Visited a maker of servo drives and small motors that supplies builders of labelling and packing machines. It has a 48 V drive but no motor to sell with it. It wants an 80 mm brushless servo motor with built-in encoder, without brake or gearbox, and will build 10,000 a year on its own lines.

**Rating.** 411 W: 1.31 N m at 3,000 rpm, 4.5 N m peak. Eight poles and 2,500 encoder lines with commutation signals, because the drive expects them. The drive gives 17 A continuous and 58 A peak (amplitudes). The shaft takes 196 N sideways at mid-key and 69 N along it, either way. Labels are also drawn slowly, so cogging must not show. Bearings should last 20,000 h.

**Fit.** The machines have the common 80 mm square face: 70 h7 pilot, 3 mm high, and four M6 screws on a 90 mm circle, put in from the motor's side. Shaft 19 h6, reaching 35 mm out, with a 6 x 6 x 25 key and an M5 end thread. Behind the face there is 150 mm, with 60 mm above the shaft axis. Mass up to 2.5 kg without leads.

**Leads.** A guard stands close behind the motor, so both leads leave toward the shaft end. They finish in a four-pole power plug and a male 15-pin D-sub, and must stand a 100 N pull. Machine builders tear leads, so one must be changeable without disturbing the encoder setting.

**Surroundings.** The motor is bolted to an aluminium plate about 250 mm square, in air up to 40 °C. Cold starts at -20 °C. Dust and splashes, IP54.

**Cost.** At most 120 euros ex works, with encoder and leads.

**Shop.** Presses, winding, machining and grinding, moulding, casting, heat treatment and painting are in house or nearby. Suppliers cover forgings, profiles, sintered parts, electronics, magnets, rubber and standard parts.

**Design reasoning**

**What the brief loads**

The side load of 196 N acts 19.5 mm in front of the mounting face. With bearing centres 15 and 80.5 mm behind it, the front bearing carries 196 x 100 / 65.5 = 299 N and the rear one 103 N. Eight poles at 3,000 rpm mean 200 Hz in the stator iron. Heat must leave through the flange into the customer's plate.

**1. Torque within 150 mm**

I use neodymium magnets on the rotor. Ferrite has about a third of the flux, so the 33.6 mm stack would grow to about 100 mm and the 132 mm body to nearly 200.

The stator has 12 teeth with one coil on each. A distributed winding has crossing coil heads; 10 mm more at each end already makes 152 mm. Twelve slots and eight poles cog every 15°, so the stack is skewed by 15°.

At the 22 mm gap radius, rated torque is 60 N and peak torque 205 N, or 13 and 43 kPa over the bore. The 44 mm rotor runs in a 45 mm bore, with 0.5 mm all round.

**2. Turns for a 48 V drive**

Each coil has 12 turns of 1.2 mm wire, and four in series make a phase. I estimate 8 V rms between terminals per 1,000 rpm, so 34 V peak at full speed. Sixteen turns would give 45 V and leave almost nothing to drive current. Rated and peak torque should take about 15 and 52 A, within the drive's 17 and 58 A.

At the drive's 12 A rms the copper loses 3 x 12² x 0.07 = 30 W cold and about 40 W hot.

**3. A round stator between four bolts**

The customer's M6 heads and key need the corners, so channels run to 26 mm from the centre planes. With R5 roots they leave 1.84 mm over a 74 mm bore; a 76 mm stator would leave 0.84.

The housing is a 6063-T6 extrusion. A casting with 1.5° of draft loses 1.9 mm a side over 73 mm, more than those necks have.

The stator is bonded in, with 0.1 mm of play on the diameter. From -20 to 100 °C aluminium and steel differ by 0.10 mm on this diameter, and the tolerances add 0.12 mm. A shrink fit covering both would strain the housing 0.3 %, over 200 MPa against about 170 MPa proof. A pin keys the stack besides the bond.

**4. Where the shaft is held**

A 6204 at the front locates the shaft. A plate clamps its outer ring; a collar and a circlip hold its inner ring. The 6202 at the rear floats against a wave washer, so heat moves the encoder end, not the customer's hub.

With 299 N sideways and 69 + 98 N of thrust, the front bearing's equivalent load is about 500 N. A 12.7 kN rating gives about 90,000 h. The C45 shaft sees 196 x 27.5 / 673 = 8 MPa in the circlip groove. Even a notch factor of 5 makes that only 40 MPa, against about 250 MPa for C45 in rotating bending.

**5. Screws that leave the bearings alone**

Four M4 x 85 screws enter from the front, through flange and housing, into the rear bracket. Their heads lie 1.5 mm below the mounting face. The encoder cover has its own M3 screws, so opening it doesn't loosen the bearings.

**6. An encoder that follows the shaft**

A bought 48 mm hollow-shaft encoder sits on an 8 mm stub. Bolted rigidly, its bearings would fight the motor's. A slit spring plate lets it follow runout but not turn. Slotted feet give ±2 mm of travel for the commutation zero.

**7. Leads changed from outside**

Panel connectors for this current are about 26 mm across, and only 20 mm is free above the body. Soldered leads would mean opening the motor. So each lead ends in a plug that goes straight down through a 20 x 6 mm window, under a cap with two screws. Both caps are alike and face forward; one mould serves the cost aim.

Power enters a ring board that joins all twelve coils, which saves hand wiring. Earth runs over the board and a brass terminal to the bracket. A crimped flange on each jacket stands in slots in the cap and takes the pull. The feedback cable is 5.5 mm thick against the power cable's 7.5, so that it can lie over the front cap; it has its own grommet and crimp flange.

**Making**

- Front flange, rear bracket, encoder cover: A380 die castings with draft and 0.6 mm stock, then turned, drilled and painted. Seats stay bare.
- Housing: sawn from the profile, bored in one chucking, milled and drilled.
- Stator and rotor sheets: M270-35A, 0.35 mm, from one progressive die, which cuts the rotor sheets from the slugs of the stator's 45 mm bore. 96 of each make both stacks 33.6 mm long. A 0.5 mm M400-50A strip would be cheaper by the kilo and good enough, since rotor flux is steady, but it would need its own die and waste the slugs.
- Coils: needle-wound in place over PBT-GF30 formers.
- Caps: moulded PA6-GF30. Gaskets and grommets: NBR.
- Shaft: turned, milled, seal track hardened, seats ground.
- Bearing plate, spring plate, earth terminal: stamped. Balance rings: turned brass.
- Ring board: FR4 with heavy copper.
- Bought: encoder, bearings, circlip, wave washer, magnets, banding tape, slot liners and wedges, seals, key, plugs and power socket, crimp flanges, pins, screws, clinch nut, spring washer, cable.

**Assembly**

1. Bond the stator sheets on the skew; add formers and liners, wind, wedge.
2. Solder socket and earth terminal to the board, and the board to the coils. Varnish and test.
3. Press the pin into the housing; bond the stator in from the front.
4. Press the first balance ring and the core on the shaft, bond the magnets, add the second ring, band and balance. Press on the rear bearing.
5. Fit the front bearing and its plate in the flange, press in the shaft, add circlip and seal.
6. Guide the rotor in. Fit bracket and wave washer with sealant in both joints; tighten the body screws, then the earth screw.
7. Mount the encoder, set its zero, fit O-ring and cover.
8. Plug in both leads, fit the caps, fit the key.

For a torn lead, take off its cap and pull the plug; the encoder's setting stays untouched.

**Check against the brief**

- 411 W, 1.31 N m at 3,000 rpm: to be tested. I estimate the winding at 105 °C on the 250 mm plate. In free air the encoder would overheat, so the rating belongs to the plate. The encoder's temperature there, in 40 °C air, has yet to be worked out against its limit.
- 4.5 N m peak: to be tested, above all near 3,000 rpm, where inductance uses up the remaining voltage. I estimate 0.26 mH, and the drive must be set to it. Before release I must calculate the voltage that 52 A needs at 200 Hz.
- Eight poles, 2,500 lines, commutation signals: met.
- Drive current: estimated within limits, to be tested.
- Shaft loads: strength met. The washer gives an estimated 50 to 98 N, so 69 N toward the encoder can shift the shaft by the front bearing's play, about 0.2 mm. If the buyer can't allow that, the washer must be stronger.
- Cogging: to be tested.
- Bearing life: fatigue life met, about 90,000 h calculated. The grease has to last in a housing at an estimated 82 °C; to be tested.
- Shaft size: missed. It is 19 h6 over only 30 of its 35 mm; the 5 mm next to the face belong to the 19.9 mm seal track. The track must come down to 19 mm, with a seal to suit, unless the buyer agrees to keep hubs clear of it.
- Mounting face, key and thread: met. M6 heads clear the housing's channel walls by 0.8 mm where they sit; sliding in past the bracket and cover they have only 0.3 mm.
- Length: met, 132 mm. Height: met by the motor, 54 mm above the axis. Left free, the leads rise above the limit, so they have to be tied down. A 7.5 mm feedback lead would still reach 54 + 7.5 = 61.5 mm over the front cap; past the cap's side it would have to bend to a radius of about 20 mm, which is tight for it. At 5.5 mm it lies over the cap at 54 + 5.5 = 59.5 mm; its height when tied down is to be tested.
- Mass: met. I plan on 2.1 kg; the pieces add up to about 2.2.
- Lead direction, plugs and changing: met.
- 100 N pull: the power lead's crimp flange is rated 150 N; the feedback lead's smaller one and the cap are to be tested.
- -20 °C: to be tested. The housing shrinks onto the bonded stack and stretches its thin necks, whose stress must be calculated first.
- IP54: to be tested. The front cap's gasket crosses the joint between housing and bracket, which relies on sealant.
- 10,000 a year: not shown; winding and bonding times have to be set against the lines' capacity.
- 120 euros: not costed. The shared cap, the ring board, the profile and the rotor sheets cut from the stator's slugs serve it.

design.py (build123d, millimetres) builds the pieces and their assembly, and ends with product, the parts list, where each made piece names the folder of its shop programs. Its other words: bodies: what moves as one, the first standing still; joins: how the copies of a body hold; joints: a tree, each at 0 in the pose drawn; flexible: thin and springy; cables: drawn only; order: each copy with the way it comes from, and how far; show: about six seconds of the product at work; stands: false if it is held, hung or bolted down; mounted: what a wall, door or bench holds; in_place: wound, tied or threaded where it sits; yearly: how many are made in a year; spec: the ratings, loads, sizes and flows of such a product; drives: what moves each axis; tools: tool points with their payload; tolerances: datums, sizes and fits that matter, by piece. Part 1 of 2:

FILE: design.py
"""80 mm brushless servo motor: 48 V, 411 W, 1.31 N m at 3,000 rpm, 8 poles, 2,500 line encoder."""
from functools import cache
from math import copysign, cos, dist, radians, sin, sqrt, tan

from build123d import *


# Round pieces are built about their own Z, which points to the encoder; their Y is the product's up.
# Names that end in _x are distances along the shaft from the mounting face.

# Body
frame = 80
body_length = 132
axis_height = frame / 2
flange_t = 9.5
housing_length = 73
bracket_t = 6.5
housing_x = flange_t
bracket_x = housing_x + housing_length
cover_x = bracket_x + bracket_t
cover_length = body_length - cover_x
channel_at, channel_r, edge_r = 26, 5, 1.2  # corner channels: key room for the mounting bolts
rear_channel_at = 26.5
screw_circle = 83
body_screw_angle = 32  # body screws and cover screws form two opposite pinwheels
cover_screw_angle = 90 - body_screw_angle
stock = 0.6  # machining stock on the die castings
draft = 1.5
core_draft = 3
lead_in = 0.5
slip, loose_slip = 0.04, 0.12  # play of the flange's and the bracket's spigots, and of the cover's; taken off their diameters

# Screws: thread -> (head diameter, head height, key, pitch, clearance hole)
SCREWS = {2.5: (4.5, 2.5, 2, 0.45, 2.9), 3: (5.5, 3, 2.5, 0.5, 3.4), 4: (7, 4, 3, 0.7, 4.5)}
body_screw, body_screw_length = 4, 85
small_screw, cover_screw_length, plate_screw_length, pan_screw_length, earth_screw_length = 3, 10, 10, 6, 12
cap_screw, cap_screw_length = 2.5, 8

flange_r = 7
pilot_d, pilot_h = 70, 3
bolt_circle, bolt_hole = 90, 6.5
notch_floor = 5.5
notch = [(31, 18.2), (43, 15.9), (43, 29), (31, 26)]  # round a body screw's head, open to the side
pocket_r, pocket_floor, pocket_rib = (21, 32.5), 5, 3
seal_d, seal_w, seal_x = 35, 7, -2.5  # lip seal DIN 3760
throat_d, relief_d, relief_depth = 31, 41, 1.5
front_bearing = (20, 47, 14)  # 6204
front_bearing_x = 8
plate_x = front_bearing_x + front_bearing[2]
plate_nip = 0.2  # the hub ends this far short, so that the plate springs on the outer ring, which may be 0.12 narrow
hub_r, valley_r, valley_floor = 27, 33.5, 8
slot_r, slot_w, slot_angles = 38.5, 3, (44, 69)
spigot_h = 3
plate_size, plate_corner_r, plate_t, plate_circle, plate_boss_d, plate_tap = 51, 6.5, 2, 57, 7, 9

# Housing
extruded_bore, front_bore, stator_d, rear_bore = 72, 74.4, 74, 73  # the stator goes in from the front
side_grooves = [(23, 2.4, 3), (18, 2.4, 3), (13, 2.4, 1.2), (-14, 2, 2), (-18, 2, 2)]
top_grooves = [(-16, 2, 1.5), (21, 2, 3)]
groove_r = 0.4
# A spring pin through the bracket clocks it to the housing, and the cover to it
clock_pin, clock_r, clock_angle, clock_hole = (2, 12), 40.3, 69, (2.3, 3.5)  # diameter and length; the holes at its ends: diameter and depth

# Rear bracket, from its seat on the housing
rear_bearing = (15, 35, 11)  # 6202
rear_bearing_x = 75
wave_room, wave_t, wave_d, wave_sunk = 2, 0.4, (26, 34.3), 0.2
rear_hub_r, rear_hub_h, rear_web, rear_spigot_h = 21, 8, 3.5, 2.5
rear_seat_z = rear_bearing_x + rear_bearing[2] + wave_room - bracket_x
rear_wall_z, shaft_hole = 8.5, 14
cover_pilot_d, cover_pilot_h = 67, 2.5
oring_d, oring_cord, oring_groove = 72.8, 1.5, (2, 1.15)  # the groove's inner wall, which stretches the 72 ring by 1 %; its width and depth
post_circle, post_d, post_tap = 56, 7, 6.5  # posts for the encoder's spring plate
earth_r, earth_angle, washer_t = 26.5, 30, 0.5

# Encoder cover, from its seat on the bracket
cover_plate_t = 5
cup_r, cup_edge_r, cup_root_r = 35.6, 2, 1.5
boss_w, boss_edge_r = 29, 1
cover_draft = 0.8
cover_end_t = 2.5
duct_w, duct_r = 16, 35.8  # room for the encoder's socket
cap_seat = 39.15  # milled seat of the rear cap, above the axis
tip_pocket_d, tip_pocket_depth = 5, 2.5  # room for the body screws' tips
cap_tap = 4.4

# Cable caps: X along the shaft from the cable's face, Z up from the gasket
cap_length, cap_w, cap_h, cap_top_w, cap_band = 24, 27, 12.8, 20.6, 3.3
cap_top_length, cap_heel = 16.8, 5.8
power_cap_x, encoder_cap_x = 60.5, body_length - cap_length
cap_wall, cap_rear_wall, cap_draft, cap_edge_r = 1.7, 2.8, 2.2, 0.5
cap_screw_at, cap_screw_pitch, cap_pocket_r = 10.3, 20.6, 3.1
cap_pad_r = 2.4  # pads that stop the squeeze of the gasket
gasket_t, gasket_gap, gasket_inset = 1.5, 1.2, 0.5
window_at, window_size, window_r, window_edge = 16.9, (20, 6), 2.2, 0.3  # way for the plug under each cap, at any setting of the encoder's feet
window_x, lead_x = power_cap_x + window_at, encoder_cap_x + window_at
cable_d, feedback_d, cable_z, grommet_neck = 7.5, 5.5, 6.5, 9.2  # the feedback lead is thin enough to lie over the power cap
grommet_w, grommet_lip, grommet_grip = 12, 1.2, 0.2
# Cord anchorage: a ferrule is crimped on the jacket, and its flange stands in the slots of two ribs in the cap
anchor_at, anchor_size, anchor_t, anchor_play = 3.6, (16.6, 10.4), 1, 0.1
ferrule_wall, ferrule_length, ferrule_bite = 0.6, 3.5, 0.25
cap_rib_y, cap_rib_t = 7.2, 1.2

# Stator: 12 slots, skewed by one cogging period
slots, skew = 12, 15
sheets, sheet_t = 96, 0.35
stack = sheets * sheet_t
stack_x = 31.5
stator_bore, yoke_r, tooth_w = 45, 33.5, 6
tooth_neck_r, tip_r, slot_mouth = 23.9, 23.4, 2.8
bond_gap = 0.1  # taken off the stack's diameter, for the epoxy; a shrink fit that held when hot would stretch the housing's necks when cold
# The stator pin stands in the housing under the power cap, and enters the notch by which the stack was skewed
stator_pin, stator_pin_r, stator_pin_x = (3, 4), 35.5, stack_x + stack - 1.7  # diameter and length; radius of its tip
key_notch_w, key_notch_r, key_notch_corner = 3.3, 35.3, 0.3
film_t, film_gap, cuff, wedge_t, wedge_w = 0.2, 0.06, 1.5, 0.3, 4  # liners and wedges stand proud of the stack by the cuff
former_d, former_wall, former_h = 70.4, 1.6, 7.7
saddle_w, saddle_flank, saddle_h = 5.9, 2.25, 3.45
guard_r, guard_w, guard_off, guard_h = (22.6, 23.9), 5, 0.4, 6.4
peg_d, peg_hole, peg_r, peg_angles, board_peg_turn = 1.2, 1.5, 34.4, (90, 180, 270), 2.5  # the pegs fit one way only
# Coil of 12 turns in two layers: rows along the tooth, layers off its middle
wire_d, row_pitch, layer_pitch, wire_bend = 1.2, 1.27, 1.3, 1.8
layer_turns = (7, 5)  # the second layer keeps to the wide end of the slot, and leaves a way for the winder's needle, 2.1 wide
row_r = [32.25 - row_pitch * k for k in range(layer_turns[0])]
layer_w = (3.95, 3.95 + layer_pitch)
knee_h, knee_angle, step_up = (1.5, 1.7), 42, 0.9  # where each layer bends over to its crown; the step to the second layer rides higher
lead_knee, lead_out = 5, 0.5
stator_clock = 90 - skew * ((stator_pin_x - stack_x) / stack - 0.5)  # the notched tooth, at the middle of the stack
# Ring board, with the power socket under the housing's window
board_bore, board_t, lead_drill = 44, 1.6, 1.5
board_x = stack_x + stack + former_h
pole_pitch, pole_y, pole_d, pole_drill = 4, 24.5, 1.4, 1.7
power_w, power_plug_t, power_nose, power_depth = 16.6, 4, (15.2, 3.4), 5
power_socket_y, power_top = (23, 30.4), 38.6  # heights above the axis
power_off = window_x - board_x - board_t  # the plug passes over the coils' soldered ends
# Earth terminal: from the socket's fourth pole on the board to the bracket's boss; its arm gives where the lengths scatter
terminal_w, terminal_t, terminal_bend, terminal_eye, terminal_arm, terminal_turn = 6.2, 1, 1, 8.6, 11, 102
terminal_h = bracket_x - rear_spigot_h - board_x - board_t
leg_w, leg_pitch, leg_drill = 1.5, 3.6, 2
clinch_hole = 4.2

# Rotor
poles = 8
shaft_d, shaft_out = 19, 35  # 19 h6
key_w, key_length, key_depth, key_x = 6, 25, 3.5, -19.5  # DIN 6885 A
keyway_w, keyway_length = 5.97, 25.2  # 6 P9
end_thread, end_thread_depth, end_centre_depth = 5, 12.5, 7  # centre hole DIN 332 DS M5
centre_depth = 2.6
collar_d, core_seat_d, neck_d, step_d, stub_d = 26, 20, 19, 12, 8
track_d, stop_x = 19.9, -5  # the seal's track lies within DIN 3760's 20 h11, is thinner than the bearing's bore, and ends in the stop for the user's hub
cone_angle = 20  # lead-ins for the seal, the bearing and the core
bearing_fit, core_fit, ring_fit = 0.005, 0.03, 0.04  # the journals are drawn in the middle of k5
clip_d, clip_t, clip_groove, clip_land = 19, 1.2, 1.3, 1.9  # DIN 471
core_d, rib_w, rib_h = 36.6, 1.1, 0.6
tab_w, tab_depth = 4, 2
magnet_t, magnet_edge, magnet_angle = 3.5, 2.8, 41
core_sheets, core_sheet_t = sheets, sheet_t  # cut from the slugs of the stator's bore
core_length = core_sheets * core_sheet_t
core_x = stack_x + (stack - core_length) / 2
magnet_play = 0.15  # at each end, so that the balance rings seat on the core
rotor_d = core_d + 2 * magnet_t
ring_t, band_t, band_lap = 4, 0.2, 1.5
collar_end_x = core_x - ring_t
neck_x = core_x + core_length + ring_t + 1

# Encoder, 48 mm hollow-shaft unit
hub_x, hub_d, hub_collar, sleeve_d, sleeve_length, shaft_end_x = 93, 14, 6, 11, 20, 110
hub_gap = 1.5  # to the shaft's shoulder: the spring plate alone places the encoder along the shaft
spring_x, spring_t, spring_size, spring_bore, spring_foot = 99, 0.3, (50, 40), 16, (7.3, 11)
link_w, slit_w, slit_lengths = 1, 1, (32, 35)  # the plate's links; the slits under those to the encoder, and those to the feet
foot_slot = 4  # travel of each foot, for setting the commutation zero
encoder_x = spring_x + spring_t
encoder_d, encoder_length, encoder_pad, encoder_pad_r, encoder_circle = 48, 29, 1, 3.5, 32
set_screw_angles = (45, 135)
socket_r, socket_size, socket_depth, socket_wall, plug_h = 24, (11.8, 4.6), 6, 1, 13.5


def polar(r, angle):
    return r * cos(radians(angle)), r * sin(radians(angle))


def lean(height, angle=core_draft):
    """How far a drafted wall moves over its height."""
    return height * tan(radians(angle))


def section(points, plane=Plane.XZ):
    """A closed profile from (u, v) points; a third number rounds that corner."""
    with BuildSketch() as profile:
        Polygon(*[p[:2] for p in points], align=None)
        for r in sorted({p[2] for p in points if len(p) == 3}):
            fillet([v for v in profile.vertices() if any(p[2:] == (r,) and dist(p[:2], (v.X, v.Y)) < 0.001 for p in points)], r)
    return plane * profile.sketch


def channelled_square(at, z=0):
    """The body's outline: the square less its four corner channels."""
    with BuildSketch() as outline:
        Rectangle(frame, frame)
        with GridLocations(frame, frame, 2, 2):
            RectangleRounded(frame - 2 * at, frame - 2 * at, channel_r, mode=Mode.SUBTRACT)
        fillet([v for v in outline.vertices() if max(abs(v.X), abs(v.Y)) > frame / 2 - 0.01], edge_r)
    return Plane.XY.offset(z) * outline.sketch


def blind_hole(d, depth, pitch):
    """A tapped hole down from z = 0: the thread at its major diameter, then the tap drill and its point."""
    core, drilled = (d - pitch) / 2, depth + 2 * pitch
    with BuildPart() as hole:
        revolve(section([(0, 0), (d / 2, 0), (d / 2, -depth), (core, -depth), (core, -drilled), (0, -drilled - core * tan(radians(20)))]), Axis.Z)
    return hole.part


def drilled_hole(d, depth):
    """A plain hole down from z = 0, with the drill's point."""
    with BuildPart() as hole:
        revolve(section([(0, 0), (d / 2, 0), (d / 2, -depth), (0, -depth - lean(d / 2, 20))]), Axis.Z)
    return hole.part


def plug_window(depth):
    """The window under a cap, down from z = 0, with its lead-in."""
    with BuildPart() as window:
        with BuildSketch():
            RectangleRounded(*window_size, window_r)
        extrude(amount=-depth)
        with BuildSketch():
            RectangleRounded(*(size + 2 * window_edge for size in window_size), window_r + window_edge)
        extrude(amount=-window_edge, taper=45)
    return window.part


def collar(r, z, height, angle=core_draft):
    """The profile of a cast spigot that stands on the face at z: radius r at its end, with draft and a root radius."""
    foot, sunk = r + lean(abs(height), angle), z - copysign(0.5, height)
    return section([(0, z + height), (r, z + height), (foot, z, 0.8), (foot + 1, z), (foot + 1, sunk), (0, sunk)])


def above(x, height):
    """The plane on top of the body at that distance along the piece's Z; its normal is up."""
    return Plane((0, height, x), x_dir=(1, 0, 0), z_dir=(0, 1, 0))


# ---------------------------------------------------------------- castings and housing

def flange_casting():
    top, nose, hub_end = flange_t + stock, -pilot_h - stock, plate_x + stock
    spigot_r, spigot_end = front_bore / 2 + stock, top + spigot_h
    seat_r, seat_floor = front_bearing[1] / 2 - stock, front_bearing_x + stock
    relief_r, relief_floor = relief_d / 2 - stock, seat_floor - relief_depth
    seal_r, seal_floor, throat_r = seal_d / 2 - stock / 2, seal_x + seal_w - stock, throat_d / 2 - stock
    with BuildPart() as casting:
        with BuildSketch(Plane.XY.offset(top)):
            RectangleRounded(frame, frame, flange_r)
        extrude(amount=-(top + stock), taper=draft)
        revolve(collar(pilot_d / 2 + stock, -stock, -pilot_h), Axis.Z)
        revolve(collar(spigot_r, top, spigot_h), Axis.Z)
        # The valley, which leaves the bearing hub standing
        revolve(section([(0, valley_floor), (valley_r, valley_floor, 1), (valley_r + lean(spigot_end - valley_floor), spigot_end), (0, spigot_end)]), Axis.Z, mode=Mode.SUBTRACT)
        hub_lean = lean(hub_end - valley_floor, 2)
        revolve(collar(hub_r, valley_floor, hub_end - valley_floor, 2), Axis.Z)
        with BuildSketch(Plane.XY.offset(valley_floor)):
            with PolarLocations(plate_circle / 2, 4):
                Circle(plate_boss_d / 2 + hub_lean)
        extrude(amount=hub_end - valley_floor, taper=2)
        with BuildSketch(Plane.XY.offset(valley_floor)):
            with PolarLocations(valley_r - 1.5, 4):
                Rectangle(6, plate_boss_d - 2)
        extrude(amount=spigot_h + 1, taper=core_draft)
        # Cored bores for the seal and the bearing, with the shoulder for its outer ring
        revolve(section([(0, nose), (seal_r, nose), (seal_r - lean(seal_w), seal_floor, 0.8), (throat_r - 0.2, seal_floor), (throat_r, relief_floor),
                         (relief_r - 0.2, relief_floor, 0.8), (relief_r, seat_floor), (seat_r - 0.2, seat_floor, 0.8), (seat_r + 0.3, hub_end), (0, hub_end)]), Axis.Z, mode=Mode.SUBTRACT)
        # Four pockets in the pilot
        with BuildSketch(Plane.XY.offset(nose)) as pockets:
            Circle(pocket_r[1])
            Circle(pocket_r[0], mode=Mode.SUBTRACT)
            for turn in (45, -45):
                Rectangle(frame, pocket_rib, rotation=turn, mode=Mode.SUBTRACT)
            fillet(pockets.vertices(), 2)
        extrude(amount=pocket_floor - nose, taper=core_draft, mode=Mode.SUBTRACT)
        fillet(casting.edges().filter_by_position(Axis.Z, pocket_floor - 0.01, pocket_floor + 0.01), 1)
        # Cored bolt holes, and four slots in the mounting face that keep the walls even
        with BuildSketch(Plane.XY.offset(top)):
            with PolarLocations(bolt_circle / 2, 4, 45):
                Circle(bolt_hole / 2 - 0.3)
        extrude(amount=-(top + stock), taper=2, mode=Mode.SUBTRACT)
        with BuildSketch(Plane.XY.offset(-stock)):
            with PolarLocations(0, 4):
                SlotArc(Edge.make_circle(slot_r, start_angle=slot_angles[0], end_angle=slot_angles[1]), slot_w)
        extrude(amount=notch_floor + stock, taper=core_draft, mode=Mode.SUBTRACT)
        # Notches for the heads of the body screws
        outline = section([(*p, 3.5) if p[0] < frame / 2 else p for p in notch], Plane.XY.offset(-stock))
        for turn in range(0, 360, 90):
            extrude(outline.rotate(Axis.Z, turn), amount=notch_floor + stock, dir=(0, 0, 1), taper=core_draft, mode=Mode.SUBTRACT)
        floors = casting.faces().filter_by(Plane.XY).filter_by_position(Axis.Z, notch_floor - 0.01, notch_floor + 0.01)
        fillet([e for e in floors.edges() if max(abs(e.center().X), abs(e.center().Y)) < frame / 2 - 0.5], 0.5)
    return casting.part


# Turned faces as (radius, z), in the order in which the tool meets them
pilot_face = [(seal_d / 2 - 2, -pilot_h), (pilot_d / 2 - lead_in, -pilot_h), (pilot_d / 2, lead_in - pilot_h), (pilot_d / 2, 0), (frame * 0.7, 0)]
seal_bore = [(seal_d / 2 + lead_in, -pilot_h), (seal_d / 2, lead_in - pilot_h), (seal_d / 2, seal_x + seal_w), (throat_d / 2 - 2, seal_x + seal_w)]
front_spigot_r = (front_bore - slip) / 2
flange_back = [(front_bearing[1] / 2 - 2, plate_x - plate_nip), (valley_r, plate_x - plate_nip), (valley_r, flange_t + spigot_h), (front_spigot_r - lead_in, flange_t + spigot_h),
               (front_spigot_r, flange_t + spigot_h - lead_in), (front_spigot_r, flange_t), (frame * 0.7, flange_t)]
front_seat = [(front_bearing[1] / 2 + lead_in, plate_x - plate_nip), (front_bearing[1] / 2, plate_x - plate_nip - lead_in), (front_bearing[1] / 2, front_bearing_x),
              (relief_d / 2, front_bearing_x), (relief_d / 2, front_bearing_x - relief_depth), (throat_d / 2, front_bearing_x - relief_depth), (throat_d / 2, seal_x + seal_w - 1)]


def turned_off(face, z):
    """What the lathe takes away between a turned face and the plane at z."""
    return section([(face[0][0], z), *face, (face[-1][0], z)])


def bored_out(face, z):
    """What a boring bar that enters from the plane at z takes away."""
    return section([(0, z), (face[0][0], z), *face, (0, face[-1][1])])


def make_front_flange():
    with BuildPart() as flange:
        add(flange_casting())
        for cut in (turned_off(pilot_face, -10), bored_out(seal_bore, -10), turned_off(flange_back, 30), bored_out(front_seat, 30)):
            revolve(cut, Axis.Z, mode=Mode.SUBTRACT)
        with PolarLocations(bolt_circle / 2, 4, 45):
            Hole(bolt_hole / 2)
        with PolarLocations(screw_circle / 2, 4, body_screw_angle):
            Hole(SCREWS[body_screw][4] / 2)
        with Locations((0, 0, plate_x - plate_nip)), PolarLocations(plate_circle / 2, 4):
            add(blind_hole(small_screw, plate_tap, SCREWS[small_screw][3]), mode=Mode.SUBTRACT)
    return flange.part


def housing_outline():
    """The extrusion's outline as (x, y, corner radius), counter-clockwise; opposite faces are alike."""
    half, points = frame / 2, []
    for turn, grooves in ((0, top_grooves), (90, side_grooves), (180, top_grooves), (270, side_grooves)):
        side = [(channel_at, half, edge_r)]
        for at, w, depth in sorted(grooves, reverse=True):
            side += [(at + w / 2, half, groove_r), (at + w / 2, half - depth, groove_r), (at - w / 2, half - depth, groove_r), (at - w / 2, half, groove_r)]
        side += [(-channel_at, half, edge_r), (-channel_at, channel_at, channel_r)]
        c, s = (round(v) for v in polar(1, turn))
        points += [(x * c - y * s, x * s + y * c, r) for x, y, r in side]
    return points


stator_seat_z = stack_x + stack - housing_x
housing_bore = [(front_bore / 2 + lead_in, 0), (front_bore / 2, lead_in), (front_bore / 2, stator_seat_z - stack - 2), (stator_d / 2, stator_seat_z - stack - 1),
                (stator_d / 2, stator_seat_z), (rear_bore / 2, stator_seat_z), (rear_bore / 2, housing_length - lead_in), (rear_bore / 2 + lead_in, housing_length)]
housing_window_depth, cover_window_depth = 5.5, 9


def make_housing():
    with BuildPart() as housing:
        extrude(section(housing_outline(), Plane.XY), amount=housing_length)
        with PolarLocations(screw_circle / 2, 4, body_screw_angle):
            Hole(SCREWS[body_screw][4] / 2)
        revolve(section([(0, 0), *housing_bore, (0, housing_length)]), Axis.Z, mode=Mode.SUBTRACT)
        with Locations(above(window_x - housing_x, frame / 2)):
            add(plug_window(housing_window_depth), mode=Mode.SUBTRACT)
        with BuildSketch(above(stator_pin_x - housing_x, frame / 2)):
            Circle(stator_pin[0] / 2)
        with BuildSketch(above(power_cap_x + cap_screw_at - housing_x, frame / 2)):
            with GridLocations(cap_screw_pitch, 0, 2, 1):
                Circle(cap_screw / 2)
        extrude(amount=-6, mode=Mode.SUBTRACT)
        with Locations((*polar(clock_r, clock_angle), housing_length)):
            add(drilled_hole(*clock_hole), mode=Mode.SUBTRACT)
    return housing.part


def bracket_casting():
    front, back, hub_end, post_end = -stock, bracket_t + stock, -rear_hub_h - stock, spring_x - bracket_x + stock
    spigot_r, spigot_end = rear_bore / 2 + stock - 0.2, -rear_spigot_h - stock
    pilot_r, pilot_end = cover_pilot_d / 2 + stock, back + cover_pilot_h
    seat_r, seat_floor, hole_r = rear_bearing[1] / 2 - stock, rear_seat_z - stock, shaft_hole / 2 - stock
    with BuildPart() as casting:
        extrude(channelled_square(rear_channel_at, front), amount=back - front, taper=draft)
        revolve(collar(spigot_r, front, -rear_spigot_h), Axis.Z)
        revolve(collar(pilot_r, back, cover_pilot_h), Axis.Z)
        # Motor side: the valley, the bearing hub and the earth boss
        revolve(section([(0, spigot_end), (valley_r, spigot_end), (valley_r - lean(rear_web - spigot_end), rear_web, 1), (0, rear_web)]), Axis.Z, mode=Mode.SUBTRACT)
        revolve(collar(rear_hub_r, rear_web, hub_end - rear_web, 2), Axis.Z)
        with BuildSketch(Plane.XY.offset(rear_web)):
            with Locations(polar(earth_r, earth_angle)):
                Circle(post_d / 2 - 0.3 + lean(rear_web - spigot_end))
        extrude(amount=spigot_end - rear_web, taper=core_draft)
        # Encoder side: the dish inside the pilot, and two posts
        revolve(section([(0, rear_wall_z), (rear_hub_r - 4, rear_wall_z, 1), (rear_hub_r - 1, bracket_t, 1), (pilot_r - 3, bracket_t, 1), (pilot_r - 2.8, pilot_end), (0, pilot_end)]), Axis.Z, mode=Mode.SUBTRACT)
        with BuildSketch(Plane.XY.offset(bracket_t)):
            with PolarLocations(post_circle / 2, 2):
                Circle(post_d / 2 + lean(post_end - bracket_t))
        extrude(amount=post_end - bracket_t, taper=core_draft)
        # Cored bearing seat and shaft hole
        revolve(section([(0, hub_end), (seat_r + 0.3, hub_end), (seat_r - 0.2, seat_floor, 0.8), (hole_r, seat_floor), (hole_r - 0.3, rear_wall_z), (0, rear_wall_z)]), Axis.Z, mode=Mode.SUBTRACT)
    return casting.part


rear_spigot_r, cover_pilot_r = (rear_bore - slip) / 2, (cover_pilot_d - loose_slip) / 2
bracket_front = [(rear_bearing[1] / 2 - 2, -rear_hub_h), (rear_hub_r + 1, -rear_hub_h), (rear_hub_r + 1, -rear_spigot_h), (rear_spigot_r - lead_in, -rear_spigot_h),
                 (rear_spigot_r, lead_in - rear_spigot_h), (rear_spigot_r, 0), (frame * 0.62, 0)]
rear_seat = [(rear_bearing[1] / 2 + lead_in, -rear_hub_h), (rear_bearing[1] / 2, lead_in - rear_hub_h), (rear_bearing[1] / 2, rear_seat_z),
             (shaft_hole / 2, rear_seat_z), (shaft_hole / 2, rear_wall_z + 1)]
bracket_back = [(post_circle / 2 - post_d, spring_x - bracket_x), (cover_pilot_r - 0.9, spring_x - bracket_x), (cover_pilot_r - 0.9, bracket_t + cover_pilot_h + 0.9 - lead_in),
                (cover_pilot_r, bracket_t + cover_pilot_h - lead_in), (cover_pilot_r, bracket_t), (frame * 0.62, bracket_t)]
oring_groove_r = (oring_d + oring_groove[0]) / 2


def make_rear_bracket():
    pitch = SCREWS[small_screw][3]
    with BuildPart() as bracket:
        add(bracket_casting())
        for cut in (turned_off(bracket_front, -15), bored_out(rear_seat, -15), turned_off(bracket_back, 25)):
            revolve(cut, Axis.Z, mode=Mode.SUBTRACT)
        with BuildSketch(Plane.XY.offset(bracket_t)):
            Circle(oring_groove_r + oring_groove[0] / 2)
            Circle(oring_groove_r - oring_groove[0] / 2, mode=Mode.SUBTRACT)
        extrude(amount=-oring_groove[1], mode=Mode.SUBTRACT)
        with PolarLocations(screw_circle / 2, 4, body_screw_angle):
            Hole(body_screw / 2)
        with PolarLocations(screw_circle / 2, 4, cover_screw_angle):
            Hole(small_screw / 2)
        with Locations((0, 0, spring_x - bracket_x)), PolarLocations(post_circle / 2, 2):
            add(blind_hole(small_screw, post_tap, pitch), mode=Mode.SUBTRACT)
        with Locations(polar(earth_r, earth_angle)):
            Hole(SCREWS[small_screw][4] / 2)
        with Locations(polar(clock_r, clock_angle)):
            Hole(clock_pin[0] / 2)
    return bracket.part


def cover_casting():
    mouth_r, ceiling, tall = cover_pilot_d / 2 - 0.4, cover_length - cover_end_t, frame / 2 + 8
    with BuildPart() as skin:
        # Cup and boss stand on an oversize plate, which is then trimmed to the body's outline
        with BuildSketch(Plane.XY.offset(cover_plate_t)) as cup:
            Circle(cup_r)
            Rectangle(boss_w, tall, align=(Align.CENTER, Align.MIN))
            fillet(cup.vertices().filter_by_position(Axis.Y, cup_r / 2, cup_r), boss_edge_r)
        extrude(amount=cover_length - cover_plate_t, taper=cover_draft)
        fillet(skin.edges().group_by(Axis.Z)[-1].sort_by(Axis.Y)[:-1], cup_edge_r)
        with Locations((0, 0, -stock)):
            Box(3 * tall, 3 * tall, cover_plate_t + stock, align=(Align.CENTER, Align.CENTER, Align.MIN))
        root = skin.faces().filter_by(Plane.XY).sort_by(Axis.Z)[1].inner_wires()[0]
        fillet(root.edges().sort_by(Axis.Y)[:-1], cup_root_r)
        extrude(channelled_square(rear_channel_at, -stock), amount=cover_length + 2, taper=cover_draft, mode=Mode.INTERSECT)
        top = skin.faces().filter_by(GeomType.PLANE).sort_by(Axis.Y)[-1]
        fillet(top.edges().sort_by(Axis.Z)[-1], boss_edge_r)
    with BuildPart() as room:
        with BuildSketch(Plane.XY.offset(-stock)) as mouth:
            Circle(duct_r)
            Rectangle(duct_w, frame, align=(Align.CENTER, Align.MIN), mode=Mode.INTERSECT)
            Circle(mouth_r)
            fillet([v for v in mouth.vertices() if v.Y > mouth_r], 2.2)
        extrude(amount=ceiling + stock, taper=draft)
        fillet(room.faces().sort_by(Axis.Z)[-1].edges(), 1)
    with BuildPart() as casting:
        add(skin.part)
        add(room.part, mode=Mode.SUBTRACT)
        with BuildSketch(Plane.XY.offset(-stock)):
            with PolarLocations(screw_circle / 2, 4, body_screw_angle):
                Circle(tip_pocket_d / 2 + 0.2)
        extrude(amount=tip_pocket_depth + stock, taper=5, mode=Mode.SUBTRACT)
    return casting.part


cover_mouth = [(cover_pilot_d / 2 + lead_in, 0), (cover_pilot_d / 2, lead_in), (cover_pilot_d / 2, cover_pilot_h + 1.5), (cover_pilot_d / 2 - 1, cover_pilot_h + 2.5)]
seat_start = encoder_cap_x - cover_x - 0.2


def make_encoder_cover():
    with BuildPart() as cover:
        add(cover_casting())
        split(bisect_by=Plane.XY, keep=Keep.TOP)
        revolve(bored_out(cover_mouth, -1), Axis.Z, mode=Mode.SUBTRACT)
        with PolarLocations(screw_circle / 2, 4, cover_screw_angle):
            Hole(SCREWS[small_screw][4] / 2)
        with Locations((0, cap_seat, seat_start)):
            Box(boss_w + 2, 2, cap_length + 2, align=(Align.CENTER, Align.MIN, Align.MIN), mode=Mode.SUBTRACT)
        with Locations(above(lead_x - cover_x, cap_seat)):
            add(plug_window(cover_window_depth), mode=Mode.SUBTRACT)
        with Locations(Location((*polar(clock_r, clock_angle), 0), (180, 0, 0))):
            add(drilled_hole(*clock_hole), mode=Mode.SUBTRACT)
        with Locations(above(encoder_cap_x + cap_screw_at - cover_x, cap_seat)), GridLocations(cap_screw_pitch, 0, 2, 1):
            add(blind_hole(cap_screw, cap_tap, SCREWS[cap_screw][3]), mode=Mode.SUBTRACT)
    return cover.part


# ---------------------------------------------------------------- cable caps

def cap_block(wall=0, rear_wall=0, floor=0):
    """The cap's wedge, or with walls the room inside it."""
    half, top, tilt = cap_w / 2 - wall, cap_h - wall, lean(1, cap_draft)
    heel = cap_length - rear_wall
    knee = cap_heel + rear_wall - wall * sqrt(2)
    with BuildPart() as block:
        extrude(section([(wall, floor), (heel, floor), (heel - tilt * knee, knee), (cap_top_length - 0.4 * wall, top), (wall + tilt * top, top)]), amount=cap_w, both=True)
        side = [(half, floor), (half - tilt * cap_band, cap_band), (cap_top_w / 2 - 0.75 * wall, top)]
        extrude(section(side + [(-y, z) for y, z in side[::-1]], Plane.YZ), amount=cap_length, both=True, mode=Mode.INTERSECT)
    return block.part


def screw_slots(r, z, reach=cap_w):
    """Two slots that run from the cap's screws out to its sides."""
    with BuildSketch(Plane.XY.offset(z)) as both:
        with Locations((cap_screw_at, 0)), PolarLocations(cap_screw_pitch / 2, 2, 90):
            Circle(r)
            Rectangle(reach - cap_screw_pitch / 2, 2 * r, align=(Align.MIN, Align.CENTER))
    return both.sketch


def arch(w, x, spread=0.0):
    """A doorway round the cable, in the plane across it at x; its feet stand wider by spread."""
    with BuildSketch(Plane.YZ.offset(x)) as door:
        with BuildLine():
            Polyline((w / 2, cable_z), (w / 2 + spread, 0), (-w / 2 - spread, 0), (-w / 2, cable_z))
            ThreePointArc((-w / 2, cable_z), (0, cable_z + w / 2), (w / 2, cable_z))
        make_face()
    return door.sketch


door_spread = lean(cable_z, 4)


def anchor_ribs():
    """Two ribs from the cap's face to its screw towers, each with a slot for the anchor's flange."""
    spread = lean(cap_h, 0.7)
    with BuildPart() as ribs:
        for y in (-cap_rib_y, cap_rib_y):
            half = cap_rib_t / 2
            extrude(section([(y - half, 0), (y + half, 0), (y + half + spread, cap_h), (y - half - spread, cap_h)], Plane.YZ.offset(cap_wall / 2)), amount=cap_screw_at - cap_wall, dir=(1, 0, 0))
        near, far = anchor_at - anchor_play / 2, anchor_at + anchor_t + anchor_play / 2
        extrude(section([(near - spread, 0), (far + spread, 0), (far, cap_h), (near, cap_h)]), amount=cap_w, both=True, mode=Mode.SUBTRACT)
    return ribs.part


def cap_room():
    with BuildPart() as room:
        add(cap_block(cap_wall, cap_rear_wall))
        extrude(screw_slots(cap_pocket_r + cap_wall + 0.2, cap_h), amount=-cap_h, taper=cap_draft, mode=Mode.SUBTRACT)
        fillet(room.edges().filter_by(lambda e: e.center().Z > 0.1 and abs(e.center().Z - cap_band) > 0.1), cap_edge_r)
        extrude(arch(grommet_neck, 0, door_spread), amount=cap_wall + 1)
        add(anchor_ribs(), mode=Mode.SUBTRACT)
    return room.part


def make_cable_cap():
    with BuildPart() as cap:
        add(cap_block())
        fillet(cap.edges().filter_by(lambda e: e.center().Z > 0.1 and abs(e.center().Z - cap_band) > 0.1), cap_edge_r)
        extrude(screw_slots(cap_pocket_r + lean(cap_h - cap_band, draft), cap_h), amount=cap_band - cap_h, taper=draft, mode=Mode.SUBTRACT)
        add(cap_room(), mode=Mode.SUBTRACT)
        extrude(screw_slots(cap_pad_r, 0, cap_w / 2 - gasket_inset), amount=-gasket_gap, taper=cap_draft)
        with Locations((cap_screw_at, 0)), GridLocations(0, cap_screw_pitch, 1, 2):
            Hole(SCREWS[cap_screw][4] / 2)
    return cap.part


gasket_notch_r = cap_pad_r + 0.2
gasket_size = (cap_length - 2 * gasket_inset, cap_w - 2 * gasket_inset)


def make_cap_gasket():
    with BuildPart() as gasket:
        with BuildSketch():
            with Locations((cap_length / 2, 0)):
                RectangleRounded(*gasket_size, 0.5)
            with Locations((window_at, 0)):
                RectangleRounded(*window_size, window_r, rotation=90, mode=Mode.SUBTRACT)
            add(screw_slots(gasket_notch_r, 0), mode=Mode.SUBTRACT)
        extrude(amount=gasket_t)
    return gasket.part


def make_grommet(d=cable_d):
    inner = cap_wall + lean(cap_h, cap_draft)
    with BuildPart() as grommet:
        extrude(arch(grommet_neck + grommet_grip, 0, door_spread), amount=inner)
        extrude(arch(grommet_w - 1, 0), amount=-grommet_lip)
        with BuildSketch(Plane.YZ.offset(inner)):
            Rectangle(grommet_w, cap_h - cap_wall, align=(Align.CENTER, Align.MIN))
        extrude(amount=grommet_lip)
        with BuildSketch(Plane.YZ):
            with Locations((0, cable_z)):
                Circle((d - grommet_grip) / 2)
        extrude(amount=cap_length, both=True, mode=Mode.SUBTRACT)
    return grommet.part


def make_feedback_grommet():
    return make_grommet(feedback_d)


def make_cable_anchor(d=cable_d):  # crimp flange with its ferrule, as crimped
    width, height = anchor_size
    with BuildPart() as anchor:
        with BuildSketch(Plane.YZ.offset(anchor_at)):
            with Locations((0, gasket_t - gasket_gap + height / 2 + 0.2)):
                RectangleRounded(width, height, 1)
        extrude(amount=anchor_t)
        with BuildSketch(Plane.YZ.offset(anchor_at + anchor_t)):
            with Locations((0, cable_z)):
                RegularPolygon(d / 2 - ferrule_bite + ferrule_wall, 6, major_radius=False)
        extrude(amount=ferrule_length)
        with BuildSketch(Plane.YZ):
            with Locations((0, cable_z)):
                Circle(d / 2 - ferrule_bite)
        extrude(amount=cap_length, mode=Mode.SUBTRACT)
    return anchor.part


# ---------------------------------------------------------------- stator

def slot_point(along, off):
    """A place beside a tooth, seen from the slot: X runs out along the middle of the slot."""
    c, s = polar(1, 180 / slots)
    return along * c + off * s, along * s - off * c


def flank(off):
    """Both ends of a line that runs so far off the middle of a tooth, from its neck to the yoke."""
    inset = off - tooth_w / 2
    return slot_point(tooth_neck_r + 0.6 * inset, off), slot_point(sqrt((yoke_r - max(inset - film_gap, 0)) ** 2 - off ** 2), off)


def slot_face(inset=0.0, mouth=True):
    """The slot on X, or what lies so far inside its walls."""
    neck, root = flank(tooth_w / 2 + inset)
    side = [(stator_bore / 2 - 1, slot_mouth / 2)] * mouth + [(tip_r + inset, slot_mouth / 2), neck, root]
    back = [(x, -y) for x, y in side]
    with BuildSketch() as slot:
        with BuildLine():
            Polyline(*back[::-1], *side)
            ThreePointArc(root, (yoke_r - max(inset - film_gap, 0), 0), back[-1])
        make_face()
    return slot.sketch


def make_stator_lamination():
    with BuildPart() as lamination:
        with BuildSketch():
            Circle((stator_d - bond_gap) / 2)
            Circle(stator_bore / 2, mode=Mode.SUBTRACT)
            with PolarLocations(0, slots, 180 / slots):
                add(slot_face(), mode=Mode.SUBTRACT)
            with Locations((key_notch_r, 0)):
                RectangleRounded(key_notch_w, key_notch_w, key_notch_corner, align=(Align.MIN, Align.CENTER), mode=Mode.SUBTRACT)
            with Locations(*[polar(peg_r, angle) for angle in peg_angles]):
                Circle(peg_hole / 2, mode=Mode.SUBTRACT)
        extrude(amount=sheet_t)
    return lamination.part


def skewed(face):
    """A section carried through the stack along its skew, and on by the cuff at both ends."""
    twist = skew / stack
    return Solid.extrude_linear_with_rotation(face.face().rotate(Axis.Z, -cuff * twist).translate((0, 0, -cuff)), (0, 0, 0), (0, 0, stack + 2 * cuff), skew + 2 * cuff * twist)


def make_slot_liner():
    with BuildSketch() as film:
        add(slot_face(film_gap, mouth=False))
        add(slot_face(film_gap + film_t, mouth=False), mode=Mode.SUBTRACT)
        Rectangle(2 * tooth_neck_r + 1, slot_mouth, mode=Mode.SUBTRACT)
    with BuildPart() as liner:
        add(skewed(film.sketch))
    return liner.part


def make_slot_wedge():
    """A strip that lies on both lips of the liner and shuts the slot."""
    inset = film_gap + film_t
    (x0, y0), (x1, y1) = (tip_r + inset, slot_mouth / 2), flank(tooth_w / 2 + inset)[0]
    side = [(x0, y0), (x0 + (x1 - x0) * (wedge_w / 2 - y0) / (y1 - y0), wedge_w / 2)]
    side += [(x + wedge_t, y) for x, y in side[::-1]]
    with BuildPart() as wedge:
        add(skewed(section(side + [(x, -y) for x, y in side[::-1]], Plane.XY)))
    return wedge.part


def make_coil_former():
    """Its saddles stand between the liners' cuffs; one flank of each leans with the skew."""
    r, half, wall_lean = former_d / 2, saddle_w / 2, lean(former_h, 1)
    near, far = (half - lean(saddle_flank, 1), saddle_flank), (saddle_flank * yoke_r * radians(skew) / stack - half, saddle_flank)
    with BuildPart() as tooth:
        with BuildSketch(Plane.YZ.offset(guard_r[0] + 0.8)):
            with BuildLine():
                Polyline(far, (-half, 0), (half, 0), near)
                ThreePointArc(near, ((near[0] + far[0]) / 2, saddle_h), far)
            make_face()
        extrude(amount=r - guard_r[0] - 1.7, dir=(1, 0, 0))
        with BuildSketch():
            with Locations((sum(guard_r) / 2, guard_off)):
                RectangleRounded(guard_r[1] - guard_r[0], guard_w, 0.4)
        extrude(amount=guard_h, taper=1)
    with BuildPart() as former:
        revolve(section([(r - former_wall, 0), (r, 0), (r - wall_lean, former_h), (r - former_wall + wall_lean, former_h)]), Axis.Z)
        with PolarLocations(0, slots):
            add(tooth.part)
        # Pegs: three into the stack's holes, three into the board's notches
        with BuildSketch():
            with Locations(*[polar(peg_r, angle) for angle in peg_angles]):
                Circle(peg_d / 2)
        extrude(amount=-2 * sheet_t, taper=2)
        with BuildSketch(Plane.XY.offset(former_h)):
            with Locations(*[polar(peg_r, angle + board_peg_turn) for angle in peg_angles]):
                Circle(peg_d / 2)
        extrude(amount=board_t, taper=2)
    return former.part


def slot_run(row, layer, side, way):
    """A straight run of wire through a skewed slot, toward the rear (way 1) or the front (-1): where it leaves the stack, and its heading."""
    start, end = (Vector(row_r[row], side * layer_w[layer], k * stack / 2).rotate(Axis.Z, k * skew / 2) for k in (-way, way))
    return end, (end - start).normalized()


@cache
def coil_path():
    """The wire as (point, heading) at each end of its straights and arcs: seven turns inward, then five outward over them."""
    runs = [(row, 0, side, side) for row in range(layer_turns[0]) for side in (-1, 1)]
    runs += [(row - (side > 0), 1, side, side) for row in range(layer_turns[1], 0, -1) for side in (-1, 1)]
    rise = Vector(0, 0, 1)

    def corner(run, way, height):
        spot, heading = slot_run(*run[:3], way)
        return spot + heading * (height / abs(heading.Z)), heading

    def knee(spot, before, after, radius=wire_bend):
        reach = lean(radius, before.get_angle(after) / 2)
        return [(spot - before * reach, before), (spot + after * reach, after)]

    def tip(spot):
        return Vector(spot.X, spot.Y, stack / 2 + former_h + board_t + lead_out)

    spot, heading = corner(runs[0], 1, lead_knee)
    path = [(tip(spot), -rise), *knee(spot, -rise, -heading)]
    for run, following in zip(runs, runs[1:]):
        # A knee above the liner's cuff, then one arc over the saddle into the next slot
        layer = following[1]
        spot, heading = corner(run, run[3], knee_h[layer] + step_up * (layer - run[1]))
        far, outward = corner(following, run[3], 0)
        across = (far - spot - outward * (far - spot).dot(outward)).normalized()
        along, over = polar(1, knee_angle)
        path += knee(spot, heading, outward * along + across * over, wire_bend + layer_pitch * run[1])
        span = (far - path[-1][0]).dot(across)
        path.append((path[-1][0] + across * span - outward * lean(span, knee_angle / 2), -outward))
    spot, heading = corner(runs[-1], 1, lead_knee)
    return [*path, *knee(spot, heading, rise), (tip(spot), rise)]


def make_stator_coil():
    path = coil_path()
    with BuildPart() as coil:
        with BuildLine() as wire:
            for (a, heading), (b, following) in zip(path, path[1:]):
                Line(a, b) if heading == following else TangentArc(a, b, tangent=heading)
        with BuildSketch(Plane(path[0][0], z_dir=path[0][1])):
            Circle(wire_d / 2)
        sweep(path=wire.wire())
    return coil.part


def coil_leads(tooth):
    """Where the start and the end of that tooth's coil pass through the board."""
    return [tuple(coil_path()[k][0].rotate(Axis.Z, stator_clock + tooth * 360 / slots))[:2] for k in (0, -1)]


pole_places = [((k - 1.5) * pole_pitch, pole_y) for k in range(4)]  # U, V, W, earth
rear_former_clock = stator_clock + skew / 2
earth_place = Pos(*polar(earth_r, earth_angle)) * Rot(0, 0, earth_angle + terminal_turn)  # X runs along the terminal's arm
leg_places = [tuple((earth_place * Pos(terminal_arm, side * leg_pitch / 2)).position)[:2] for side in (-1, 1)]


def make_ring_board():
    with BuildPart() as board:
        with BuildSketch():
            Circle(former_d / 2)
            Circle(board_bore / 2, mode=Mode.SUBTRACT)
            with Locations(*[Rot(0, 0, rear_former_clock + angle + board_peg_turn) * Pos(peg_r + 1, 0) for angle in peg_angles]):
                SlotCenterToCenter(2, peg_hole, mode=Mode.SUBTRACT)
            with Locations(*[p for tooth in range(slots) for p in coil_leads(tooth)]):
                Circle(lead_drill / 2, mode=Mode.SUBTRACT)
            with Locations(*pole_places):
                Circle(pole_drill / 2, mode=Mode.SUBTRACT)
            with Locations(*leg_places):
                Circle(leg_drill / 2, mode=Mode.SUBTRACT)
        extrude(amount=board_t)
    return board.part


def terminal_legs(foot):
    """(along, across, corner radius) round the two legs, from one edge of the strip at its foot to the other; they end flush with the board."""
    inner, outer = (leg_pitch - leg_w) / 2, (leg_pitch + leg_w) / 2
    side = [(foot, -terminal_w / 2), (foot, -outer), (foot + board_t, -outer, 0.5), (foot + board_t, -inner, 0.5), (foot, -inner)]
    return side + [(p[0], -p[1], *p[2:]) for p in side[::-1]]


def make_earth_terminal():
    """Its face at z = 0 lies on the bracket's boss; the legs point up to the board."""
    inner, outer = terminal_arm - terminal_t / 2, terminal_arm + terminal_t / 2
    with BuildPart() as terminal:
        bend = [(0, 0), (outer, 0, terminal_bend + terminal_t), (outer, terminal_h - 1), (inner, terminal_h - 1), (inner, terminal_t, terminal_bend), (0, terminal_t)]
        extrude(section(bend), amount=terminal_w / 2, both=True)
        foot = [(terminal_h - 1, -terminal_w / 2), *terminal_legs(terminal_h), (terminal_h - 1, terminal_w / 2)]
        extrude(section(foot, Plane((inner, 0, 0), x_dir=(0, 0, 1), z_dir=(1, 0, 0))), amount=terminal_t, dir=(1, 0, 0))
        Cylinder(terminal_eye / 2, terminal_t, align=(Align.CENTER, Align.CENTER, Align.MIN))
        Hole(clinch_hole / 2)
    return terminal.part


# ---------------------------------------------------------------- rotor

front_journal, rear_journal, stub_fit_d = front_bearing[0] + bearing_fit, rear_bearing[0] + bearing_fit, stub_d - 0.01
# The shaft's steps from its collar outward, as (diameter, end, chamfer); a chamfer that reaches the next step is a shallow cone
front_steps = [(collar_d, plate_x, 0.3), (front_journal, front_bearing_x - clip_groove - clip_land, (front_journal - track_d) / 2),
               (track_d, stop_x, (track_d - shaft_d) / 2), (shaft_d, -shaft_out, 1)]
rear_steps = [(collar_d, collar_end_x, 0.3), (core_seat_d, neck_x, (core_seat_d - neck_d) / 2), (neck_d, rear_bearing_x, 0.2),
              (rear_journal, rear_bearing_x + rear_bearing[2] + 0.8, lead_in), (step_d, hub_x - hub_gap, 0.3), (stub_fit_d, shaft_end_x, lead_in)]


def stepped(steps):
    """(radius, z) along those steps, to the axis at the shaft's end."""
    way, points = 1 if steps[-1][1] > 0 else -1, []
    run = way / tan(radians(cone_angle))
    for (d, end, edge), next_d in zip(steps, [step[0] for step in steps[1:]] + [0]):
        next_r = next_d / 2
        if next_r < d / 2 - edge - 0.001:
            points += [(d / 2, end - way * edge), (d / 2 - edge, end), (next_r, end)]
        else:
            points += [(d / 2, end - run * edge), (next_r, end - run * (edge - d / 2 + next_r))]
    return points


def make_shaft():
    with BuildPart() as shaft:
        revolve(section(stepped(front_steps)[::-1] + stepped(rear_steps)), Axis.Z)
        for end, depth in ((shaft_end_x, -centre_depth), (-shaft_out, end_centre_depth)):
            revolve(section([(0, end), (lean(abs(depth), 30), end), (0, end + depth)]), Axis.Z, mode=Mode.SUBTRACT)
        with BuildSketch(Plane.XY.offset(front_bearing_x)):
            Circle(collar_d / 2)
            Circle(clip_d / 2, mode=Mode.SUBTRACT)
        extrude(amount=-clip_groove, mode=Mode.SUBTRACT)
        with BuildSketch(above(key_x, shaft_d / 2 - key_depth)):
            SlotOverall(keyway_length, keyway_w, rotation=90)
        with BuildSketch(above((core_x + rear_bearing_x) / 2, core_seat_d / 2 - tab_depth)):
            SlotCenterToCenter(rear_bearing_x - core_x, tab_w, rotation=90)
        extrude(amount=key_w, mode=Mode.SUBTRACT)
        with Locations(Location((0, 0, -shaft_out), (180, 0, 0))):
            add(blind_hole(end_thread, end_thread_depth, 0.8), mode=Mode.SUBTRACT)
    return shaft.part


def make_rotor_lamination():
    with BuildPart() as lamination:
        with BuildSketch():
            Circle(core_d / 2)
            with PolarLocations(core_d / 2, poles, 180 / poles):
                Rectangle(2 * rib_h, rib_w)
            Circle((core_seat_d - core_fit) / 2, mode=Mode.SUBTRACT)
            with Locations((0, core_seat_d / 2 - tab_depth + 0.2)):
                Rectangle(tab_w - 0.1, tab_depth + 1, align=(Align.CENTER, Align.MIN))
        extrude(amount=core_sheet_t)
    return lamination.part


def make_magnet():
    inner, edge = ([polar(r, way * magnet_angle / 2) for way in (-1, 1)] for r in (core_d / 2, core_d / 2 + magnet_edge))
    with BuildPart() as magnet:
        with BuildSketch():
            with BuildLine():
                ThreePointArc(inner[0], (core_d / 2, 0), inner[1])
                ThreePointArc(edge[0], (rotor_d / 2, 0), edge[1])
                Line(inner[0], edge[0])
                Line(inner[1], edge[1])
            make_face()
        extrude(amount=core_length - 2 * magnet_play)
    return magnet.part


def ring(bore, outside, width, edge=0.0):
    with BuildPart() as plain:
        with BuildSketch():
            Circle(outside / 2)
            Circle(bore / 2, mode=Mode.SUBTRACT)
        extrude(amount=width)
        if edge:
            chamfer(plain.edges().filter_by(GeomType.CIRCLE), edge)
    return plain.part


def make_balance_ring():
    return ring(core_seat_d - ring_fit, rotor_d, ring_t, lead_in)


def make_magnet_band():
    return ring(rotor_d, rotor_d + 2 * band_t, core_length + 2 * band_lap)


def make_key():
    with BuildPart() as key:
        with BuildSketch():
            SlotOverall(key_length, key_w, rotation=90)
        extrude(amount=key_w)
    return key.part


# ---------------------------------------------------------------- bearings, seals and encoder

def race_d(bore, outside):
    return bore + 0.32 * (outside - bore)


def ball_track(bore, outside, width, play=0.0):
    with BuildPart() as track:
        with Locations((0, 0, width / 2)):
            Torus((bore + outside) / 4, 0.147 * (outside - bore) + play)
    return track.part


def make_inner_ring(bore, outside, width):
    with BuildPart() as inner:
        add(ring(bore, race_d(bore, outside), width))
        chamfer(inner.edges().filter_by(GeomType.CIRCLE).group_by(SortBy.RADIUS)[0], lead_in)
        add(ball_track(bore, outside, width, 0.02), mode=Mode.SUBTRACT)
    return inner.part


def make_outer_ring(bore, outside, width):
    r0, r1, r2 = race_d(bore, outside) / 2 + 0.3, outside / 2 - 0.11 * (outside - bore), outside / 2
    side = [(r0, 0.3), (r1, 0.3), (r1, 0), (r2 - lead_in, 0), (r2, lead_in)]
    with BuildPart() as outer:
        revolve(section(side + [(r, width - z) for r, z in side[::-1]]), Axis.Z)
        add(ball_track(bore, outside, width))
    return outer.part

def make_bearing_plate():  # drawn flat; its screws spring its corners down by the nip
    with BuildPart() as plate:
        with BuildSketch():
            RectangleRounded(plate_size, plate_size, plate_corner_r)
            Circle(relief_d / 2, mode=Mode.SUBTRACT)
            with PolarLocations(plate_circle / 2, 4, 45):
                Circle(SCREWS[small_screw][4] / 2, mode=Mode.SUBTRACT)
        extrude(amount=plate_t)
    return plate.part


def make_circlip():
    with BuildPart() as clip:
        with BuildSketch():
            with Locations((0, -0.5)):
                Circle(clip_d / 2 + 2.1)
            with Locations((0, clip_d / 2 + 1.5)):
                RectangleRounded(9.4, 4.6, 1.5)
            Circle(clip_d / 2, mode=Mode.SUBTRACT)
            Rectangle(1.6, clip_d, align=(Align.CENTER, Align.MIN), mode=Mode.SUBTRACT)
            with Locations((0, clip_d / 2 + 2)), GridLocations(5.4, 0, 2, 1):
                Circle(1, mode=Mode.SUBTRACT)
        extrude(amount=clip_t)
    return clip.part


def make_wave_washer():
    # Three waves, 3.5 high when free; drawn nearly as fitted, a little into the ring that they press
    rise = (wave_room + wave_sunk - wave_t) / 2
    edges = [Edge.make_spline([(*polar(d / 2, a), rise * (1 - cos(radians(3 * a)))) for a in range(0, 360, 10)], periodic=True) for d in wave_d]
    with BuildPart() as washer:
        add(Solid.extrude(Face.make_surface_from_curves(*edges), (0, 0, wave_t)))
    return washer.part


def make_lip_seal():
    r, shaft = seal_d / 2, track_d / 2
    with BuildPart() as seal:
        revolve(section([(r - 0.3, 0), (r, 0.3), (r, seal_w - 0.6), (r - 0.4, seal_w), (r - 1.8, seal_w), (r - 1.8, 1.8), (shaft + 2.2, 1.8), (shaft + 2.2, 6), (shaft + 0.8, 6),
                         (shaft - 0.25, 5), (shaft + 0.9, 2.4), (shaft + 0.9, 1.2), (shaft, 0.4), (shaft, 0)]), Axis.Z)
    return seal.part


def make_oring():  # drawn as stretched
    with BuildPart() as oring:
        Torus((oring_d + oring_cord) / 2, oring_cord / 2)
    return oring.part


socket_floor = above(lead_x - encoder_x, socket_r)  # the socket opens toward the cover's window


def make_encoder_body():
    r = encoder_d / 2
    with BuildPart() as body:
        revolve(section([(r - 0.5, encoder_pad), (r, encoder_pad + 0.5), (r, 9), (r - 0.6, 9), (r - 0.9, encoder_length, 1.5), (0, encoder_length),
                         (0, sleeve_length - hub_collar + 1), (sleeve_d / 2 + 0.05, sleeve_length - hub_collar + 1), (sleeve_d / 2 + 0.05, encoder_pad)]), Axis.Z)
        with BuildSketch():
            with PolarLocations(encoder_circle / 2, 2, 90):
                Circle(encoder_pad_r)
        extrude(amount=encoder_pad)
        with Locations(Location((0, 0, 0), (180, 0, 0))), PolarLocations(encoder_circle / 2, 2, 90):
            add(blind_hole(small_screw, post_tap, SCREWS[small_screw][3]), mode=Mode.SUBTRACT)
        with BuildSketch(socket_floor.offset(-socket_depth)):
            Rectangle(*(size + 2 * socket_wall for size in socket_size))
        extrude(amount=2 * socket_depth)
        with Locations(socket_floor):
            add(socket_room(socket_size, socket_depth), mode=Mode.SUBTRACT)
    return body.part


def make_encoder_hub():
    with BuildPart() as hub:
        revolve(section([(stub_d / 2 + lead_in, 0), (hub_d / 2, 0), (hub_d / 2, hub_collar), (sleeve_d / 2, hub_collar), (sleeve_d / 2, sleeve_length), (stub_d / 2, sleeve_length), (stub_d / 2, lead_in)]), Axis.Z)
        for angle in set_screw_angles:
            with BuildSketch(Plane((0, 0, hub_collar / 2), z_dir=(*polar(1, angle), 0))):
                Circle(small_screw / 2)
        extrude(amount=hub_d, mode=Mode.SUBTRACT)
    return hub.part


def tongue(r, top):
    """Round below the encoder's screw, and straight from there up to top."""
    y = encoder_circle / 2
    with BuildSketch() as outline:
        with BuildLine():
            Polyline((r, y), (r, top), (-r, top), (-r, y))
            ThreePointArc((-r, y), (0, y - r), (r, y))
        make_face()
    return outline.sketch


def make_spring_plate():
    """A stiff frame that hangs on its feet by links along Y, and holds the encoder by links along X: it gives both ways, but doesn't turn."""
    slit_x, slit_y = (size / 2 - link_w - slit_w / 2 for size in spring_size)
    with BuildSketch() as slit:
        with Locations((0, slit_y)):
            SlotOverall(slit_lengths[0], slit_w)
        add(tongue(encoder_pad_r + slit_w, slit_y))
        add(tongue(encoder_pad_r, spring_size[1]), mode=Mode.SUBTRACT)
        fillet(slit.vertices().filter_by(lambda v: v.Y > encoder_circle / 2 + 1 and abs(v.X) < 2 * encoder_pad_r), 0.4)
    with BuildPart() as plate:
        with BuildSketch() as outline:
            RectangleRounded(*spring_size, 1.5)
            with PolarLocations(slit_x + (slit_w + spring_foot[0]) / 2, 2):
                Rectangle(*spring_foot)
            for group, r in ((-1, 2), (0, 0.5)):
                fillet(outline.vertices().filter_by(lambda v: abs(v.Y) < spring_foot[1]).group_by(lambda v: round(abs(v.X), 2))[group], r)
            Circle(spring_bore / 2, mode=Mode.SUBTRACT)
            with PolarLocations(0, 2):
                add(slit.sketch, mode=Mode.SUBTRACT)
            with PolarLocations(slit_x, 2):
                SlotOverall(slit_lengths[1], slit_w, rotation=90, mode=Mode.SUBTRACT)
            with PolarLocations(encoder_circle / 2, 2, 90):
                Circle(SCREWS[small_screw][4] / 2, mode=Mode.SUBTRACT)
            with PolarLocations(post_circle / 2, 2):
                SlotCenterToCenter(foot_slot, SCREWS[small_screw][4], rotation=90, mode=Mode.SUBTRACT)
        extrude(amount=spring_t)
    return plate.part


# ---------------------------------------------------------------- plugs, pins and screws

plug_lead_in = 0.3


def keyed(size, z=0, grown=0):
    """A plug's section, keyed by two cut corners."""
    with BuildSketch(Plane.XY.offset(z)) as outline:
        Rectangle(*(side + 2 * grown for side in size))
        chamfer(outline.vertices().group_by(Axis.Y)[-1], 1.2)
    return outline.sketch


def plug_nose(size, length):
    with BuildPart() as nose:
        extrude(keyed(size), amount=length)
        chamfer(nose.edges().group_by(Axis.Z)[0], plug_lead_in)
    return nose.part


def socket_room(size, depth):
    with BuildPart() as room:
        extrude(keyed(size), amount=depth)
        loft([keyed(size, depth - plug_lead_in), keyed(size, depth, plug_lead_in)])
    return room.part


def make_encoder_plug():
    return plug_nose(socket_size, plug_h)


power_floor = above(power_off, power_socket_y[1] - power_depth)  # from the back of the ring board


def make_power_socket():  # its pins end flush with the board
    low, high = power_socket_y
    with BuildPart() as socket:
        with Locations((0, low, 0)):
            Box(power_w, high - low, 2 * power_off, align=(Align.CENTER, Align.MIN, Align.MIN))
        with Locations(power_floor):
            add(socket_room(power_nose, power_depth), mode=Mode.SUBTRACT)
        with BuildSketch():
            with Locations(*pole_places):
                Circle(pole_d / 2)
        extrude(amount=-board_t)
    return socket.part


def make_motor_plug():
    with BuildPart() as plug:
        add(plug_nose(power_nose, power_depth))
        with BuildSketch(Plane.XY.offset(power_depth)):
            RectangleRounded(power_w, power_plug_t, 1.2)
        extrude(amount=power_top - power_socket_y[1])
    return plug.part


def make_earth_washer():  # DIN 137 M3, pressed flat
    return ring(3.2, 7, washer_t)


def make_clinch_nut():  # M3
    with BuildPart() as nut:
        revolve(section([(small_screw / 2, -0.9), (clinch_hole / 2, -0.9), (clinch_hole / 2, 0), (3.15, 0), (3.15, 1.5), (small_screw / 2, 1.5)]), Axis.Z)
    return nut.part


def make_spring_pin(d, length):  # ISO 8752, as squeezed in its hole
    r, wall = d / 2, d / 5
    with BuildPart() as pin:
        revolve(section([(r - wall, 0), (r - wall / 3, 0), (r, 0.4), (r, length - 0.4), (r - wall / 3, length), (r - wall, length)]), Axis.Z)
        Box(d, d / 10, length, align=(Align.MIN, Align.CENTER, Align.MIN), mode=Mode.SUBTRACT)
    return pin.part


dsub_h, power_plug_h = 16, 24


def make_feedback_plug():  # DE-15 male, IEC 60807-3, in its hood; X from the cable's end
    with BuildPart() as plug:
        with BuildSketch(Plane.XY.offset(-dsub_h / 2)):
            add(section([(0, -6.5, 1), (8, -6.5), (20, -16.5, 3), (38, -16.5, 1), (38, 16.5, 1), (20, 16.5, 3), (8, 6.5), (0, 6.5, 1)], Plane.XY))
        extrude(amount=dsub_h)
        mouth = Plane.YZ.offset(38)
        extrude(section([(-9.6, 4.6, 2.6), (-8, -4.6, 2.6), (8, -4.6, 2.6), (9.6, 4.6, 2.6)], mouth), amount=6)
        extrude(section([(-9.1, 4.2, 2.2), (-7.7, -4.2, 2.2), (7.7, -4.2, 2.2), (9.1, 4.2, 2.2)], mouth), amount=6, mode=Mode.SUBTRACT)
        with BuildSketch(mouth):
            with Locations((0.25, 1.98), (-0.89, 0), (0.25, -1.98)), GridLocations(2.29, 0, 5, 1):
                Circle(0.38)
            with GridLocations(25, 0, 2, 1):
                Circle(1.4)
        extrude(amount=5)
    return plug.part


def make_power_plug():  # four poles at 10 mm pitch, with a latch; X from the cable's end
    with BuildPart() as plug:
        with BuildSketch(Plane.YZ):
            Rectangle(power_plug_h, power_plug_h)
        extrude(amount=28)
        chamfer(plug.edges().group_by(Axis.X)[0], 6)
        with BuildSketch(Plane.YZ.offset(28)) as towers:
            with GridLocations(10, 10, 2, 2):
                Rectangle(8.6, 8.6)
            chamfer(towers.vertices().group_by(Axis.Y)[0], 1.5)
            with GridLocations(10, 10, 2, 2):
                Rectangle(6, 3, mode=Mode.SUBTRACT)
        extrude(amount=14)
        top = power_plug_h / 2
        extrude(section([(16, top + 2), (24, top + 2), (24, top - 1), (27, top - 1), (27, top + 2), (36, top + 2), (36, top + 0.5), (39, top + 2.5), (39, top + 3.5), (16, top + 3.5)]), amount=3, both=True)
    return plug.part


def shank(d, length):
    tip = 0.12 * d
    return [(d / 2, 0), (d / 2, tip - length), (d / 2 - tip, -length), (0, -length)]


def make_socket_screw(d, length):  # ISO 4762
    head_d, head_h, key, *_ = SCREWS[d]
    with BuildPart() as screw:
        revolve(section([(0, head_h), (0.45 * head_d, head_h), (head_d / 2, 0.9 * head_h), (head_d / 2, 0), *shank(d, length)]), Axis.Z)
        with BuildSketch(Plane.XY.offset(head_h)):
            RegularPolygon(key / 2, 6, major_radius=False)
        extrude(amount=-0.55 * head_h, mode=Mode.SUBTRACT)
    return screw.part


def make_pan_screw(length):  # ISO 7045 M3
    with BuildPart() as screw:
        revolve(section([(0, 2.4), (2.8, 2.4, 1.3), (2.8, 0), *shank(small_screw, length)]), Axis.Z)
        with BuildSketch(Plane.XY.offset(2.4)):
            Rectangle(3, 0.7)
            Rectangle(0.7, 3)
        extrude(amount=-1.4, mode=Mode.SUBTRACT)
    return screw.part
